**Background**

Children of three and up like to put their dolls to bed and rock them. We want a doll cradle that rocks from side to side and comes complete with mattress, pillow and blanket. It will be sold at a middle price as a lasting piece of nursery furniture. We expect to make 2,000 a year.

**Goals**

- It takes a doll up to 450 mm long and 1 kg in mass, lying flat.
- A child sitting on the floor can see the doll through the sides.
- It rocks by hand and returns to level by itself. A push of no more than 5 N at the top edge leans the empty cradle by 10 degrees.
- It lies steady while the bed is made: a 1 kg doll lying 50 mm off the centre line leans it by no more than 3 degrees.
- A hand leaning on a long side with 50 N doesn't tip the empty cradle over.
- No fixings show from the long sides.

**Constraints**

- To fit a toy shelf: no more than 550 mm long, 410 mm wide and 300 mm high.
- No more than 2.5 kg with bedding, so that a child can drag it about.
- With the cradle held still, it bears 100 N down on any top edge, 100 N lengthwise at the top of either end, and a 90 N sideways pull on any part of the sides that a hand can grip.
- The bed carries 50 N. It is for dolls, not for a child to sit or step in.
- It is used indoors in heated rooms, on carpet and on smooth floors.
- It must meet EN 71, including blunt edges, no loose small parts, safe finishes and the flammability rules for the bedding.
- Cost matters, but not at the expense of a solid feel.

---

**Getting it to roll**

The rocking decides most of the layout, so I start there. One option is a bed hung between two uprights. A 450 mm doll needs about 465 mm inside, and two 15 mm ends make 495. The 550 mm limit then leaves 27.5 mm at each end. A 20 mm upright takes most of that, and the 7.5 mm left is a moving gap that a small finger fits into. It would also need pivots. Two curved runners across the ends need neither, so the bed rolls on the floor.

The arc's radius is a compromise. For the sums I take an empty cradle of 2.17 kg with its centre of mass 140 mm up and the top of the side rail at 262 mm. The moment that rights it is m g (R - h) sin(tilt). A radius of 400 mm would need only about 3.7 N for 10 degrees. But a doll 50 mm off centre, its own centre of mass about 170 mm up, would lean it 3.6 degrees, which is too much. A radius of 550 mm would hold the doll to 2.3 degrees, but would need a push of 5.8 N.

I choose 470 mm. The doll then leans the cradle by 0.05 / (2.17 x 0.33 + 1 x 0.30) = 0.049 rad, or 2.8 degrees. The push takes 2.17 x 9.81 x 0.33 x sin 10° = 1.22 N m, and over 262 mm that is 4.7 N. Lighter bedding would ease the push but let the doll lean the cradle further, and that uses up the doll's margin, as the list at the end shows.

The runner's length comes from the leaning hand. If the arc ran on to tips 366 mm apart, a steady 50 N on a side rail would lean the cradle to about 22 degrees, and 2 N outward would then take it over. The tips would also be only 4.9 mm thick. So the arc ends at 11 degrees, and from there the rolling face runs straight out to tips 406 mm apart. These flats are the stops. When one lies on the floor, the outer edge of the side rail is still 9 mm inside the tips. They also leave 11.3 mm of wood there.

**An open frame round the doll**

Solid 12 mm boards on all four sides would be simplest, but they hide the doll. They would also add about 1.5 litres of hardwood, or 1 kg, and take the cradle to about 3.2 kg. So each side is a ladder: two rails 15 x 27 mm, 100 mm apart, with four spindles at a pitch of 95 mm. Each end has two spindles between a straight lower rail and an arched top rail, 34 mm high at its crown. Four posts, 20 mm square, join them. The frame is 500 x 300 mm and 270 mm high, with 465 x 265 mm clear between the rails.

All of this is maple: pale, hard, and strong in bending at around 100 MPa. The spindles are 7.9 mm rod. A 90 N pull at mid-span gives 90 x 100 / 4 = 2,250 N mm, or 46 MPa even if the glued ends are counted as free to turn. The upper side rail is weakest where a spindle hole enters from below. With 100 N there it sees about 11 MPa without any help from the spindles.

The bed is 4 mm plywood, held in grooves round the four lower rails. If a strip only 100 mm wide carried the 50 N across 265 mm, it would see 12 MPa. Birch plywood bears well over 30 along its face grain but far less across it, so the face grain must run from side to side. Plywood also keeps its size as the room dries. The widest solid piece is the 42 mm runner, so movement across the grain stays small.

**Joints: glue at the ends, screws along the sides**

A lengthwise push at the arch's crown twists that rail in its posts. Half of 100 N at 25.5 mm above the tenon's middle is 1.3 N m at each end. One 6 mm dowel would see 30 MPa in shear. A round-ended tenon of about 7 x 15 mm sees about 8, against the 10 to 15 that I expect the wood to bear. So the end rails get glued tenons 14 mm long.

If the sides were glued too, the last glue-up would have to clamp the whole box with the base inside. Instead each side is glued up as a ladder, and its rails enter the posts with dry stub tenons 4 mm long. These set the height and stop the rails turning. Eight 4 x 50 wood screws pull the shoulders tight. Their heads sit in the posts' outer end faces, out of sight from the long sides. Each screw's hole passes 2.25 mm above the mortises. In each post 2 mm of wood parts the glued mortise from the dry one.

Four more screws come up through the runners into the posts. Their heads sit at least 2.5 mm clear of the rolling face.

**Making 2,000 a year**

That is a few hundred at a time, which suits strip stock, a router and drilling jigs better than special tooling. The posts are cut from planed strip, and their tops and mortises are routed. The straight rails are cut from moulded strip that already has its 1.5 mm chamfers. The lower side and end rails share one grooved strip, so the groove has to run right through. Arches and runners are routed from planed board with the grain along their length. Spindles are sawn from sanded rod and chamfered. The base is routed from sheet and painted white; the maple is oiled.

The mattress is a 15 mm foam slab in a sewn cotton cover, 450 x 244 mm. The pillow is cotton round 35 g of bought polyester fibre. The blanket is knitted flat to size, so it has no cut edge to hem. Screws and fibre are the only parts bought ready to fit.

**Putting it together**

Each end is built first: spindles into the lower rail, arch onto them, a post from each side, then the runner and its two screws. The side ladders are glued in a jig that holds their rails 127 mm apart between centres, as the posts do. The spindles have 1 mm of end room in all, so the jig sets that distance and not the hole bottoms.

Both sides then go into one end and are screwed. The base slides along the grooves, and the second end closes the box with the last four screws. The base has 0.8 mm of play at each edge, so the shoulders close before it binds. Bedding goes in last.

**Held against the brief**

- **Doll:** met. 450 mm fits in 465, and the doll shows between the spindles: it lies 133 mm up, and the sides are open from 135 to 235 mm.
- **Size:** met, at 500 x 406 x 270 mm over the runners.
- **Mass:** met by calculation. About 1.96 litres of maple at 0.7 kg/l is 1.37 kg, and base, screws and bedding bring it to about 2.17 kg. That counts the bedding at about 0.4 kg. Ordinary foam and cotton come nearer to 0.2, so the cradle may weigh only 1.97 kg. To be weighed.
- **Return to level:** met, since the centre of mass lies well below the arc's centre. With a flat on the floor it is still 63 mm inside the end of the arc, so the cradle rolls back.
- **Push of 5 N:** met by calculation, at about 4.7 N. A cradle 0.15 kg heavier than I reckon would use up the margin, and at the 490 mm radius that the doll calls for, about 0.03 kg would. So the cradle must be weighed before that radius is fixed, and the push is to be measured. On a smooth floor a level push may also slide the cradle before it reaches full tilt. If it does, the rolling faces need a strip with more grip, which isn't in the model yet.
- **Off-centre doll:** missed by a little. At 2.17 kg it would be 2.8 degrees. But with only the mattress in, at about 0.1 kg, the cradle weighs about 1.86 kg and leans by 0.05 / (1.86 x 0.33 + 1 x 0.30) = 0.055 rad, or 3.1 degrees. On the bare base it would be 3.2, but the doll is laid on the mattress. Before release the radius must therefore grow to 490 mm. That holds the doll to 2.95 degrees with only the mattress in, and the push to 4.9 N even at 2.17 kg. The model still has 470 mm.
- **Leaning hand:** met by calculation for a steady 50 N, but not for a sudden one. The cradle leans onto its flats and stays there, even if the hand also pushes outward with up to about 16 N. If the 50 N comes on suddenly and stays on, the swing can still carry the cradle over its tips: it reaches the flats with about 1 J, and about 0.5 J is enough to go over. The blow on the floor takes some of that, but I can't count on it taking enough. The frame must therefore become narrower before release, so that the hand bears further inside the tips; the runners can grow by only 4 mm. The new width is still to be worked out, and the radius again with it, since a narrower frame is lighter and the doll leans it further. The model has 300 mm. A sudden 50 N and an outward push are to be tested, on carpet too, where the tips sink in.
- **Top edges, 100 N down:** met by calculation, at about 11 MPa in the side rail. The arch is shorter, and deeper over the middle where it bends most.
- **Lengthwise 100 N:** to be tested. The tenon's margin is modest. I estimate 300 N in the worst screw, against about 2 kN for 30 mm in end grain. If the wood dries and the screws slacken, the spindles take over the racking, so the screws should stay tight, and the instructions must say to retighten them. How long the joints last in use isn't shown and needs an endurance test.
- **Sideways pull:** met by calculation for the spindles, at 46 MPa. A pull on a top rail also racks the end frames, and their glued joints are to be tested for it.
- **Bed load:** met for 50 N. The base overlaps its rails by 4.2 mm when centred, but by only 3.4 on one side when pushed across. It won't take a child's foot.
- **Hidden fixings:** met from the long sides; the screw heads do show at the ends.
- **Indoor use:** the small solid sections and the plywood base suit dry, heated rooms. How well it rocks on carpet is to be tested.
- **EN 71:** to be tested. The frame's long outer edges are eased by 1 mm or more, and the spindles are glued in. Nothing yet shows that the oil and paint meet EN 71-3, or the bedding the flammability rules of EN 71-2. A finger under a runner can be nipped as a flat comes down. That stays open: the force is to be worked out, and if it can hurt, the flats need soft pads.
- **Price:** not costed.

design.py (build123d, millimetres) builds the pieces and their assembly, and ends with product, the parts list, where each made piece names the folder of its shop programs. Its other words: bodies: what moves as one, the first standing still; joins: how the copies of a body hold; joints: a tree, each at 0 in the pose drawn; after: joints that move first; loose: taken away before the rest moves; rocks: how it rocks; order: each copy with the way it comes from, and how far; show: about six seconds of the product at work; carries: the load of its use; yearly: how many are made in a year; spec: the ratings, loads, sizes and flows of such a product.

FILE: design.py
"""Rocking doll cradle: two glued ends on runners, two glued sides screwed between them, a base and bedding."""
import math
from functools import partial

from build123d import *


WOOD = "maple"
LENGTH, WIDTH, HEIGHT = 500, 300, 270
EASE = 1  # eased edges of posts, arches and runners

POST, CROWN_R = 20, 14.5  # square section; radius of the top
POST_X, POST_Y = (LENGTH - POST) / 2, (WIDTH - POST) / 2

RAIL_T, RAIL_H, RAIL_CHAMFER = 15, 27, 1.5
SIDE_L, END_L = LENGTH - 2 * POST, WIDTH - 2 * POST
LOWER_Z, UPPER_Z = 121.5, 248.5  # middles of the rails
ARCH_END, ARCH_CROWN = 20, 34  # heights of the arched rail

TENON_T, TENON_H, TENON_Z = 7, 15, -5  # section of every round-ended mortise; its height from the middle of the rail
TENON_L, GLUE_FIT = 14, 0.1  # the end rails' tenons are glued
STUB_L, DRY_FIT = 4, 0.2  # the side rails' stub tenons go in dry, and carry and locate them beside the screws
TIP_ROOM, LEAD_IN = 0.5, 0.5  # room under a tenon; the chamfer on its tip

SIDE_PITCH, END_PITCH = 95, 100
SIDE_SPINDLES = [SIDE_PITCH * (k - 1.5) for k in range(4)]
END_SPINDLES = [-END_PITCH / 2, END_PITCH / 2]
SOCKET_D, SOCKET_DEPTH = 8, 10  # the spindles are glued into blind holes
GLUE_ROOM, SPINDLE_CHAMFER = 1, 1  # the room lets the gluing jig set the rails to the pitch of the mortises
SPINDLE_D = SOCKET_D - GLUE_FIT  # sanded 8 mm rod
SPINDLE_L = UPPER_Z - LOWER_Z - RAIL_H + 2 * SOCKET_DEPTH - GLUE_ROOM

RUNNER_L, RUNNER_H, RUNNER_R, TIP_R = 406, 42, 470, 1.5
STOP_TILT = 11  # degrees; here the arc ends, and the flats beyond it meet the floor
ROLL_L = 2 * RUNNER_R * math.sin(math.radians(STOP_TILT))  # chord of the arc
HOLLOW_L = 220  # the hollow on top has the radius of the rolling face
POST_L = HEIGHT - RUNNER_H

BASE_T, BASE_PLAY, BASE_R = 4, 0.8, 4  # plywood base; its play at each edge lets the screws draw the frame tight
GROOVE_W, GROOVE_DEPTH, GROOVE_LIP = 4.6, 5, 5  # grooves for the base
GROOVE_Z = GROOVE_LIP + (GROOVE_W - RAIL_H) / 2  # from the middle of its rail
NOTCH_PLAY = 1.5  # between the base and the posts
BASE_Z = LOWER_Z - RAIL_H / 2 + GROOVE_LIP

SCREW_D, SCREW_L, SCREW_HEAD = 4, 50, 8  # countersunk wood screw 4 x 50
SCREW_Z = 7  # from the middle of a side rail: the screw passes above the tenons
CLEAR_D, PILOT_D, PILOT_DEPTH, SINK_D = 4.5, 2.8, 33, 8.5  # its holes
SEAT_D, SEAT_Z = 10, 21  # the runner's counterbores keep the heads off the floor
SINK, SEAT = (SINK_D - SCREW_HEAD) / 2, (SEAT_D - SCREW_HEAD) / 2  # the heads lie so deep in their countersinks

CLOTH, SEAM, PUCKER_PITCH = 0.5, 3, 70  # cotton; the turned and top-stitched edge round mattress and pillow
ALLOWANCE, FILLING_GAP = 10, 180  # the seam allowance, turned inside; the gap that is sewn shut last
PAD_T = 15  # foam in the mattress
MATTRESS = dict(length=450, width=244, loft=PAD_T / 2, shoulder=12, twist=0, pucker=1)
PAD_L, PAD_W = (MATTRESS[size] - 2 * MATTRESS["shoulder"] for size in ("length", "width"))  # the cover pinches its edges
PILLOW = dict(length=180, width=244, loft=22, shoulder=75, twist=13.5, pucker=2.5)
MATTRESS_AT = Location((-4, 0, BASE_Z + BASE_T + CLOTH + MATTRESS["loft"]))
PILLOW_AT = Location((141, 5, 184), (13.5, -30.5, 14.5))

BLANKET_L, BLANKET_W, KNIT = 272, 217, 2
BORDER, RIBS, RIB = 30, 40, 0.5  # ribbed at both ends; the single stitches are left out
FIELD, RIDGES, RIDGE = BLANKET_L - 2 * BORDER, 60, 0.3  # garter stitch between the borders
BORDER_STEP = 5  # the ribs rise out of the field over this length
BLANKET_Y, BLANKET_TURN = -13, 18
BLANKET_AT = Location((-29, BLANKET_Y, LOWER_Z + RAIL_H / 2), (0, 0, BLANKET_TURN))
FOLDS = [  # x, y, half length, half width, height
    (-24, -108, 24, 45, 15), (25, -55, 45, 15, 9), (-15, -12, 55, 13, 5), (95, 108, 22, 30, 16), (-95, 70, 80, 38, 7),
]
DROOP = 1.3  # slope of the corner that hangs over the near rail
DRAPE = [  # heights of the blanket from the top of the lower rails, far edge first
    [-2, -2, -2, -2, -2, -2, -2, 0, 23, 65],
    [-2, -2, -2, -2, -2, -2, -2, -2, 19, 61],
    [-2, -2, -2, -2, -2, -2, -2, -2, 21, 65],
    [-2, -2, -2, -2, -2, -2, -2, -1, 24, 66],
    [-2, -2, -2, -2, -2, -2, -2, 2, 28, 64],
    [-1, -2, -2, -2, -2, -2, -2, 6, 33, 63],
    [2, 2, 1, -2, -2, -2, -2, 9, 35, 62],
]


def tenons(shoulders, length, fit):
    """The tenons at both ends of a rail along x"""
    with BuildPart() as pair:
        with BuildSketch(Plane.YZ.offset(shoulders / 2)):
            with Locations((0, TENON_Z)):
                SlotOverall(TENON_H - fit, TENON_T - fit, rotation=90)
        extrude(amount=length)
        chamfer(pair.faces().sort_by(Axis.X)[-1].edges(), LEAD_IN)
        mirror(about=Plane.YZ)
    return pair.part


def rail_bar(shoulders, tenon, fit, grooved=True):
    """A tenoned rail along x, chamfered on its four long edges. Its inner face is +y."""
    with BuildPart() as bar:
        Box(shoulders, RAIL_T, RAIL_H)
        chamfer(bar.edges().filter_by(Axis.X), RAIL_CHAMFER)
        add(tenons(shoulders, tenon, fit))
        if grooved:
            with Locations((0, (RAIL_T - GROOVE_DEPTH) / 2, GROOVE_Z)):
                Box(shoulders + 2 * tenon, GROOVE_DEPTH, GROOVE_W, mode=Mode.SUBTRACT)
    return bar.part


def sockets(places, z):
    """Where the spindles enter a rail: its top face (z > 0) or its underside."""
    return [Plane((x, 0, z), z_dir=(0, 0, z)) for x in places]


def rail_pilots():
    """Where the screws enter both shoulders of a side rail"""
    return [Plane((s * SIDE_L / 2, 0, SCREW_Z), z_dir=(s, 0, 0)) for s in (-1, 1)]


def post_face(x, y, above):
    """Places on the face of a post that looks toward (x, y), so far above the middles of both rails"""
    return [Plane((x * POST / 2, y * POST / 2, z + above - RUNNER_H), x_dir=(0, 0, 1), z_dir=(x, y, 0)) for z in (LOWER_Z, UPPER_Z)]


def make_post(hand):
    """Stands on z = 0. The end rails enter at +y; screws enter at +x in a right-hand post, at -x in a left-hand one."""
    with BuildPart() as post:
        with BuildSketch():
            RectangleRounded(POST, POST, EASE)
        extrude(amount=POST_L)
        with BuildSketch(Plane.XY.offset(POST_L - CROWN_R)):  # rounded top with eased edges
            with Locations((CROWN_R + POST / 2, 0)):
                Rectangle(POST + 4 * EASE, 2 * POST)
            Rectangle(2 * CROWN_R, POST, mode=Mode.SUBTRACT)
            chamfer([v for v in vertices() if math.isclose(v.X, CROWN_R)], EASE)
        revolve(axis=Axis((0, 0, POST_L - CROWN_R), (0, -1, 0)), revolution_arc=180, mode=Mode.SUBTRACT)
        for face, tenon in (((0, 1), TENON_L), ((-hand, 0), STUB_L)):  # mortises
            with BuildSketch(*post_face(*face, TENON_Z)):
                SlotOverall(TENON_H, TENON_T)
            extrude(amount=-tenon - TIP_ROOM, mode=Mode.SUBTRACT)
        with Locations(*post_face(hand, 0, SCREW_Z)):
            CounterSinkHole(CLEAR_D / 2, SINK_D / 2, POST, 90)
        Hole(PILOT_D / 2, PILOT_DEPTH)
    return post.part


def make_right_post():
    return make_post(1)


def make_left_post():
    return make_post(-1)


def make_side_rail(lower):
    with BuildPart() as rail:
        add(rail_bar(SIDE_L, STUB_L, DRY_FIT, grooved=lower))
        with Locations(*sockets(SIDE_SPINDLES, RAIL_H / 2 if lower else -RAIL_H / 2)):
            Hole(SOCKET_D / 2, SOCKET_DEPTH)
        with Locations(*rail_pilots()):
            Hole(PILOT_D / 2, PILOT_DEPTH)
    return rail.part


def make_upper_side_rail():
    return make_side_rail(lower=False)


def make_lower_side_rail():
    return make_side_rail(lower=True)


def make_lower_end_rail():
    with BuildPart() as rail:
        add(rail_bar(END_L, TENON_L, GLUE_FIT))
        with Locations(*sockets(END_SPINDLES, RAIL_H / 2)):
            Hole(SOCKET_D / 2, SOCKET_DEPTH)
    return rail.part


def make_arched_rail():
    """Its underside is level with that of the upper side rails."""
    x, z = END_L / 2, -RAIL_H / 2
    with BuildPart() as rail:
        with BuildSketch(Plane.XZ):
            with BuildLine():
                Polyline((-x, z + ARCH_END), (-x, z), (x, z), (x, z + ARCH_END))
                ThreePointArc((x, z + ARCH_END), (0, z + ARCH_CROWN), (-x, z + ARCH_END))
            make_face()
        extrude(amount=RAIL_T / 2, both=True)
        chamfer([e for e in rail.edges() if e.length > x], EASE)
        add(tenons(END_L, TENON_L, GLUE_FIT))
        with Locations(*sockets(END_SPINDLES, z)):
            Hole(SOCKET_D / 2, SOCKET_DEPTH)
    return rail.part


def rise(chord):
    """Height of an arc of the runner's radius."""
    return RUNNER_R - math.sqrt(RUNNER_R**2 - chord**2 / 4)


def make_runner():
    """Along x, touching the floor at its origin; flat on top where the posts stand."""
    x, hollow, roll = RUNNER_L / 2, HOLLOW_L / 2, ROLL_L / 2
    tip = rise(ROLL_L) + (x - roll) * math.tan(math.radians(STOP_TILT))
    with BuildPart() as runner:
        with BuildSketch(Plane.XZ):
            with BuildLine():
                ThreePointArc((-roll, rise(ROLL_L)), (0, 0), (roll, rise(ROLL_L)))
                Polyline((roll, rise(ROLL_L)), (x, tip), (x, RUNNER_H), (hollow, RUNNER_H))
                ThreePointArc((hollow, RUNNER_H), (0, RUNNER_H - rise(HOLLOW_L)), (-hollow, RUNNER_H))
                Polyline((-hollow, RUNNER_H), (-x, RUNNER_H), (-x, tip), (-roll, rise(ROLL_L)))
            make_face()
            fillet([v for v in vertices() if abs(v.X) > hollow + 1], TIP_R)
        extrude(amount=POST / 2, both=True)
        chamfer(runner.faces().filter_by(Axis.Y).edges(), EASE)
        with Locations(*[Plane((s * POST_Y, 0, SEAT_Z), z_dir=(0, 0, -1)) for s in (-1, 1)]):
            CounterSinkHole(CLEAR_D / 2, SEAT_D / 2, RUNNER_H, 90)
    return runner.part


def make_spindle():
    with BuildPart() as spindle:
        with BuildSketch():
            Circle(SPINDLE_D / 2)
        extrude(amount=SPINDLE_L)
        chamfer(spindle.edges().filter_by(GeomType.CIRCLE), SPINDLE_CHAMFER)
    return spindle.part


def make_base():
    """Its edges lie in the grooves of the four lower rails; its corners are notched round the posts."""
    reach = GROOVE_DEPTH - BASE_PLAY - RAIL_T / 2
    with BuildPart() as base:
        with BuildSketch():
            Rectangle(2 * (POST_X + reach), 2 * (POST_Y + reach))
            with GridLocations(2 * POST_X, 2 * POST_Y, 2, 2):
                Rectangle(POST + 2 * NOTCH_PLAY, POST + 2 * NOTCH_PLAY, mode=Mode.SUBTRACT)
            fillet([v for v in vertices() if abs(v.X) < SIDE_L / 2 and abs(v.Y) < END_L / 2], BASE_R)
        extrude(amount=BASE_T)
    return base.part


def make_screw():
    with BuildPart() as screw:
        with BuildSketch(Plane.XZ):
            Polygon((0, 0), (0, -SCREW_L), (SCREW_D / 2, 1.2 * SCREW_D - SCREW_L),
                    (SCREW_D / 2, (SCREW_D - SCREW_HEAD) / 2), (SCREW_HEAD / 2, 0), align=None)
        revolve(axis=Axis.Z)
        with PolarLocations(0, 2, angular_range=180):  # cross recess
            Box(SCREW_D, SCREW_D / 4, SCREW_D * 0.75, mode=Mode.SUBTRACT)
    return screw.part


def stations(size, step, edge=(0,)):
    """Places across a cloth: the given distances from both edges, and even steps between them."""
    inner = size / 2 - edge[-1]
    count = round(2 * inner / step)
    outer = [d - size / 2 for d in edge]
    return outer + [inner * (2 * k / count - 1) for k in range(1, count)] + [-x for x in outer[::-1]]


def cloth_section(lower, upper, x, ys):
    """The section at x of what lies between two heights."""
    a, b = (Edge.make_spline([Vector(x, y, z(x, y)) for y in ys], parameters=ys) for z in (lower, upper))
    return Wire([a, Edge.make_line(a @ 1, b @ 1), b, Edge.make_line(b @ 0, a @ 0)])


def pad_height(x, y, side, length, width, loft, shoulder, twist, pucker):
    """Top (side 1) or underside (-1) of a filled pad, which swells from its puckered seam over the shoulder."""
    def swell(d):
        return 1 - (1 - min(abs(d - SEAM * math.tanh(d / SEAM)) / shoulder, 1)) ** 3

    u, v, k = 2 * x / length, 2 * y / width, math.tau / PUCKER_PITCH
    full = swell(length / 2 - abs(x)) * swell(width / 2 - abs(y))
    return twist * u * v + side * loft * full + pucker * (1 - full) * (math.sin(k * x) * v**3 + math.sin(k * y) * u**4)


def pad_loft(pad, lower, upper, margin=0):
    xs, ys = (stations(pad[size] + 2 * margin, 10, (0, 4, 8, 13, 20)) for size in ("length", "width"))
    return Solid.make_loft([cloth_section(lower, upper, x, ys) for x in xs])


def make_cover(pad):
    """One of the two like panels of a cover, as it lies when filled. The allowance inside the seam isn't drawn"""
    top = partial(pad_height, side=1, **pad)
    with BuildPart() as cover:
        add(pad_loft(pad, top, lambda x, y: top(x, y) + CLOTH))
    return cover.part


def make_mattress_cover():
    return make_cover(MATTRESS)


def make_pillow_cover():
    return make_cover(PILLOW)


def make_mattress_pad():
    with BuildPart() as pad:
        Box(PAD_L, PAD_W, PAD_T)
    return pad.part


def make_pillow_filling():
    """Loose polyester fibre, in the shape that it takes in its cover"""
    with BuildPart() as filling:
        add(pad_loft(PILLOW, *(partial(pad_height, side=s, **PILLOW) for s in (-1, 1)), margin=-2 * SEAM))
    return filling.part


def drape(x, y):
    """Height at which the blanket lies: the table blended, the folds, and the corner that hangs out."""
    def blend(values, place):
        weights = [math.exp(-1.2 * ((place + 0.5) * (len(values) - 1) - k) ** 2) for k in range(len(values))]
        return sum(w * v for w, v in zip(weights, values)) / sum(weights)

    z = blend([blend(row, x / BLANKET_L) for row in DRAPE], -y / BLANKET_W)
    z += sum(h * math.exp(-((x - fx) / a) ** 2 - ((y - fy) / b) ** 2) for fx, fy, a, b, h in FOLDS)
    turn = math.radians(BLANKET_TURN)
    out = -(BLANKET_Y + x * math.sin(turn) + y * math.cos(turn)) - POST_Y - RAIL_T / 2
    return z - DROOP * KNIT * math.log1p(math.exp(out / KNIT))


def ribbed(x):
    return abs(x) > FIELD / 2


def blanket_underside(x, y):
    height, waves = (RIB, RIBS * y / BLANKET_W) if ribbed(x) else (RIDGE, RIDGES * x / FIELD)
    return drape(x, y) + height * (1 - math.cos(math.tau * waves))


def blanket_top(x, y):
    slopes = (drape(x + 0.5, y) - drape(x - 0.5, y), blanket_underside(x, y + 0.5) - blanket_underside(x, y - 0.5))
    return blanket_underside(x, y) + KNIT * math.hypot(1, *slopes)


def blanket_lofts(lower, upper, margin=0):
    """The ridged field and the two ribbed borders."""
    def section(x):
        return cloth_section(lower, upper, x, stations(BLANKET_W + 2 * margin, BLANKET_W / RIBS / (4 if ribbed(x) else 1)))

    borders = [[s * (FIELD / 2 + d) for d in range(0, BORDER + margin + 1, BORDER_STEP)] for s in (-1, 1)]
    return [Solid.make_loft(map(section, xs), ruled=True) for xs in (stations(FIELD, FIELD / RIDGES / 2), *borders)]


def make_blanket():
    with BuildPart() as blanket:
        add(blanket_lofts(blanket_underside, blanket_top))
    return blanket.part


if __name__ == "__main__":
    right_post, left_post, runner, spindle = make_right_post(), make_left_post(), make_runner(), make_spindle()
    upper_side, lower_side = make_upper_side_rail(), make_lower_side_rail()
    arch, lower_end, screw = make_arched_rail(), make_lower_end_rail(), make_screw()
    ends = [Location((s * POST_X, 0, 0), (0, 0, s * 90)) for s in (-1, 1)]  # left, right
    sides = [Location((0, -POST_Y, 0)), Location((0, POST_Y, 0), (0, 0, 180))]  # near, far
    mattress, pillow, flip = make_mattress_cover(), make_pillow_cover(), Rot(180, 0, 0)
    spindle_z = LOWER_Z + RAIL_H / 2 - SOCKET_DEPTH + GLUE_ROOM / 2
    assembly = Compound(children=[
        *[end * runner for end in ends],  # Runner
        *[side * Pos(-POST_X, 0, RUNNER_H) * left_post for side in sides],  # Left-hand post
        *[side * Pos(POST_X, 0, RUNNER_H) * right_post for side in sides],  # Right-hand post
        *[end * Pos(0, 0, LOWER_Z) * lower_end for end in ends],  # Lower end rail
        *[end * Pos(0, 0, UPPER_Z) * arch for end in ends],  # Arched rail
        *[side * Pos(0, 0, LOWER_Z) * lower_side for side in sides],  # Lower side rail
        *[side * Pos(0, 0, UPPER_Z) * upper_side for side in sides],  # Upper side rail
        *[end * Pos(x, 0, spindle_z) * spindle for end in ends for x in END_SPINDLES],  # Spindle
        *[side * Pos(x, 0, spindle_z) * spindle for side in sides for x in SIDE_SPINDLES],  # Spindle
        Location((0, 0, BASE_Z)) * make_base(),  # Base-1
        *[end * Pos(s * POST_Y, 0, SEAT_Z + SEAT) * flip * screw for end in ends for s in (-1, 1)],  # Screw
        *[end * Pos(s * POST_Y, SINK - POST / 2, z + SCREW_Z) * Rot(90, 0, 0) * screw for end in ends for s in (-1, 1) for z in (LOWER_Z, UPPER_Z)],  # Screw
        *[MATTRESS_AT * turn * mattress for turn in (flip, Rot())],  # Mattress cover
        MATTRESS_AT * make_mattress_pad(),  # Mattress pad-1
        *[PILLOW_AT * turn * pillow for turn in (flip, Rot())],  # Pillow cover
        PILLOW_AT * make_pillow_filling(),  # Pillow filling-1
        BLANKET_AT * make_blanket(),  # Blanket-1
    ])


def copies(name, *numbers):
    return [f"{name}-{n}" for n in numbers]


def put(names, way, travel):
    return {"put": names, "from": way, "travel": travel}


UP, DOWN, LEFT, RIGHT, NEAR, FAR = (0, 0, 1), (0, 0, -1), (-1, 0, 0), (1, 0, 0), (0, -1, 0), (0, 1, 0)


def ladder(lower, spindles, upper):
    """Steps and joints of spindles that are glued between two rails."""
    steps = [{"put": [lower]}, put(spindles, UP, 20), put([upper], UP, 20)]
    return steps, [[spindle, rail, "glue"] for spindle in spindles for rail in (lower, upper)]


def end_frame(n, ways):
    """Steps and glued joints of the left (1) or right (2) end. ways: the sides of its right-hand and left-hand post."""
    lower, arch, posts = f"Lower end rail-{n}", f"Arched rail-{n}", [f"Right-hand post-{3 - n}", f"Left-hand post-{n}"]
    steps, joins = ladder(lower, copies("Spindle", 2 * n - 1, 2 * n), arch)
    steps += [put([post], way, 20) for post, way in zip(posts, ways)]
    steps += [put([f"Runner-{n}"], DOWN, 20), put(copies("Screw", 2 * n - 1, 2 * n), DOWN, 60)]
    return {"group": f"end {n}", "steps": steps}, joins + [[rail, post, "glue"] for rail in (lower, arch) for post in posts]


def side_frame(n):
    """Steps and glued joints of the near (1) or far (2) side."""
    steps, joins = ladder(f"Lower side rail-{n}", copies("Spindle", *range(4 * n + 1, 4 * n + 5)), f"Upper side rail-{n}")
    return {"group": f"side {n}", "steps": steps}, joins


def sewn(name, inside):
    return {"group": name, "steps": [{"put": [f"{name} cover-1"]}, put([f"{name} {inside}-1"], UP, 60), put([f"{name} cover-2"], UP, 60)]}


def made(folder, material=WOOD, finish=WOOD):
    return {"folder": folder, "material": material, "finish": finish}


frames, glued = zip(end_frame(1, (FAR, NEAR)), end_frame(2, (NEAR, FAR)), side_frame(1), side_frame(2))

product = {
    "name": "Rocking doll cradle",
    "yearly": 2000,
    "pieces": {
        "Runner": made("runner"),
        "Left-hand post": made("left_post"),
        "Right-hand post": made("right_post"),
        "Lower end rail": made("lower_end_rail"),
        "Arched rail": made("arched_rail"),
        "Lower side rail": made("lower_side_rail"),
        "Upper side rail": made("upper_side_rail"),
        "Spindle": made("spindle"),
        "Base": made("base", "plywood", "white paint"),
        "Mattress cover": made("mattress_cover", "fabric", "#f3ecd0 fabric"),
        "Mattress pad": made("mattress_pad", "foam", "white foam"),
        "Pillow cover": made("pillow_cover", "fabric", "#f3ecd0 fabric"),
        "Blanket": made("blanket", "fabric", "#b8647f fabric"),
        "Screw": {"bought": f"WOOD {SCREW_D}x{SCREW_L}"},
        "Pillow filling": {"bought": "polyester fibre filling, 35 g", "material": "foam", "finish": "white fabric", "grams": 35},
    },
    "bodies": {"cradle": [], "pillow": [*copies("Pillow cover", 1, 2), "Pillow filling-1"], "blanket": ["Blanket-1"]},
    "joints": [
        {"name": "blanket", "type": "slide", "on": "cradle", "moves": "blanket", "at": list(BLANKET_AT.position),
         "axis": [0, 0, 1], "range": [0, 300], "loose": True},
        {"name": "pillow", "type": "slide", "on": "cradle", "moves": "pillow", "at": list(PILLOW_AT.position),
         "axis": [-0.8, 0, 1], "range": [0, 180], "loose": True, "after": {"blanket": 300}},
    ],
    "joins": [
        *sum(glued, []),
        ["Mattress cover-2", "Mattress cover-1", "sew"],
        ["Pillow cover-2", "Pillow cover-1", "sew"],
        ["Mattress cover-1", "Base-1", "rests"],
    ],
    "rocks": {"axis": [1, 0, 0], "centre": [0, 0, RUNNER_R], "range": [-STOP_TILT, STOP_TILT]},
    "order": [
        *frames, sewn("Mattress", "pad"), sewn("Pillow", "filling"),
        {"put": ["@end 1"]},
        put(["@side 1"], RIGHT, 20),
        put(["@side 2"], RIGHT, 20),
        put(copies("Screw", 5, 6, 7, 8), LEFT, 60),
        put(["Base-1"], RIGHT, LENGTH),
        put(["@end 2"], RIGHT, 20),
        put(copies("Screw", 9, 10, 11, 12), RIGHT, 60),
        put(["@Mattress"], UP, 200),
        {"put": ["@Pillow"], "path": [[-30, -3, 10], [0, 0, 200]]},
        put(["Blanket-1"], UP, 200),  # laid in from above, its corner then drawn out between two spindles
    ],
    "show": [{"move": {"rock": angle}, "seconds": 0.9} for angle in (10, -9, 7, -5, 3, -1, 0)],
    "carries": [{"on": ["Base-1"], "newtons": 50}],
    "spec": {
        "size": [LENGTH, RUNNER_L, HEIGHT],
        "loads": [  # a child's hand, with the cradle held still
            {"on": "Upper side rail-1", "newtons": 100, "way": DOWN},
            {"on": "Arched rail-1", "newtons": 100, "way": RIGHT, "at": [-POST_X, 0, UPPER_Z - RAIL_H / 2 + ARCH_CROWN]},
            {"on": "Spindle-6", "newtons": 90, "way": NEAR},
        ],
    },
}
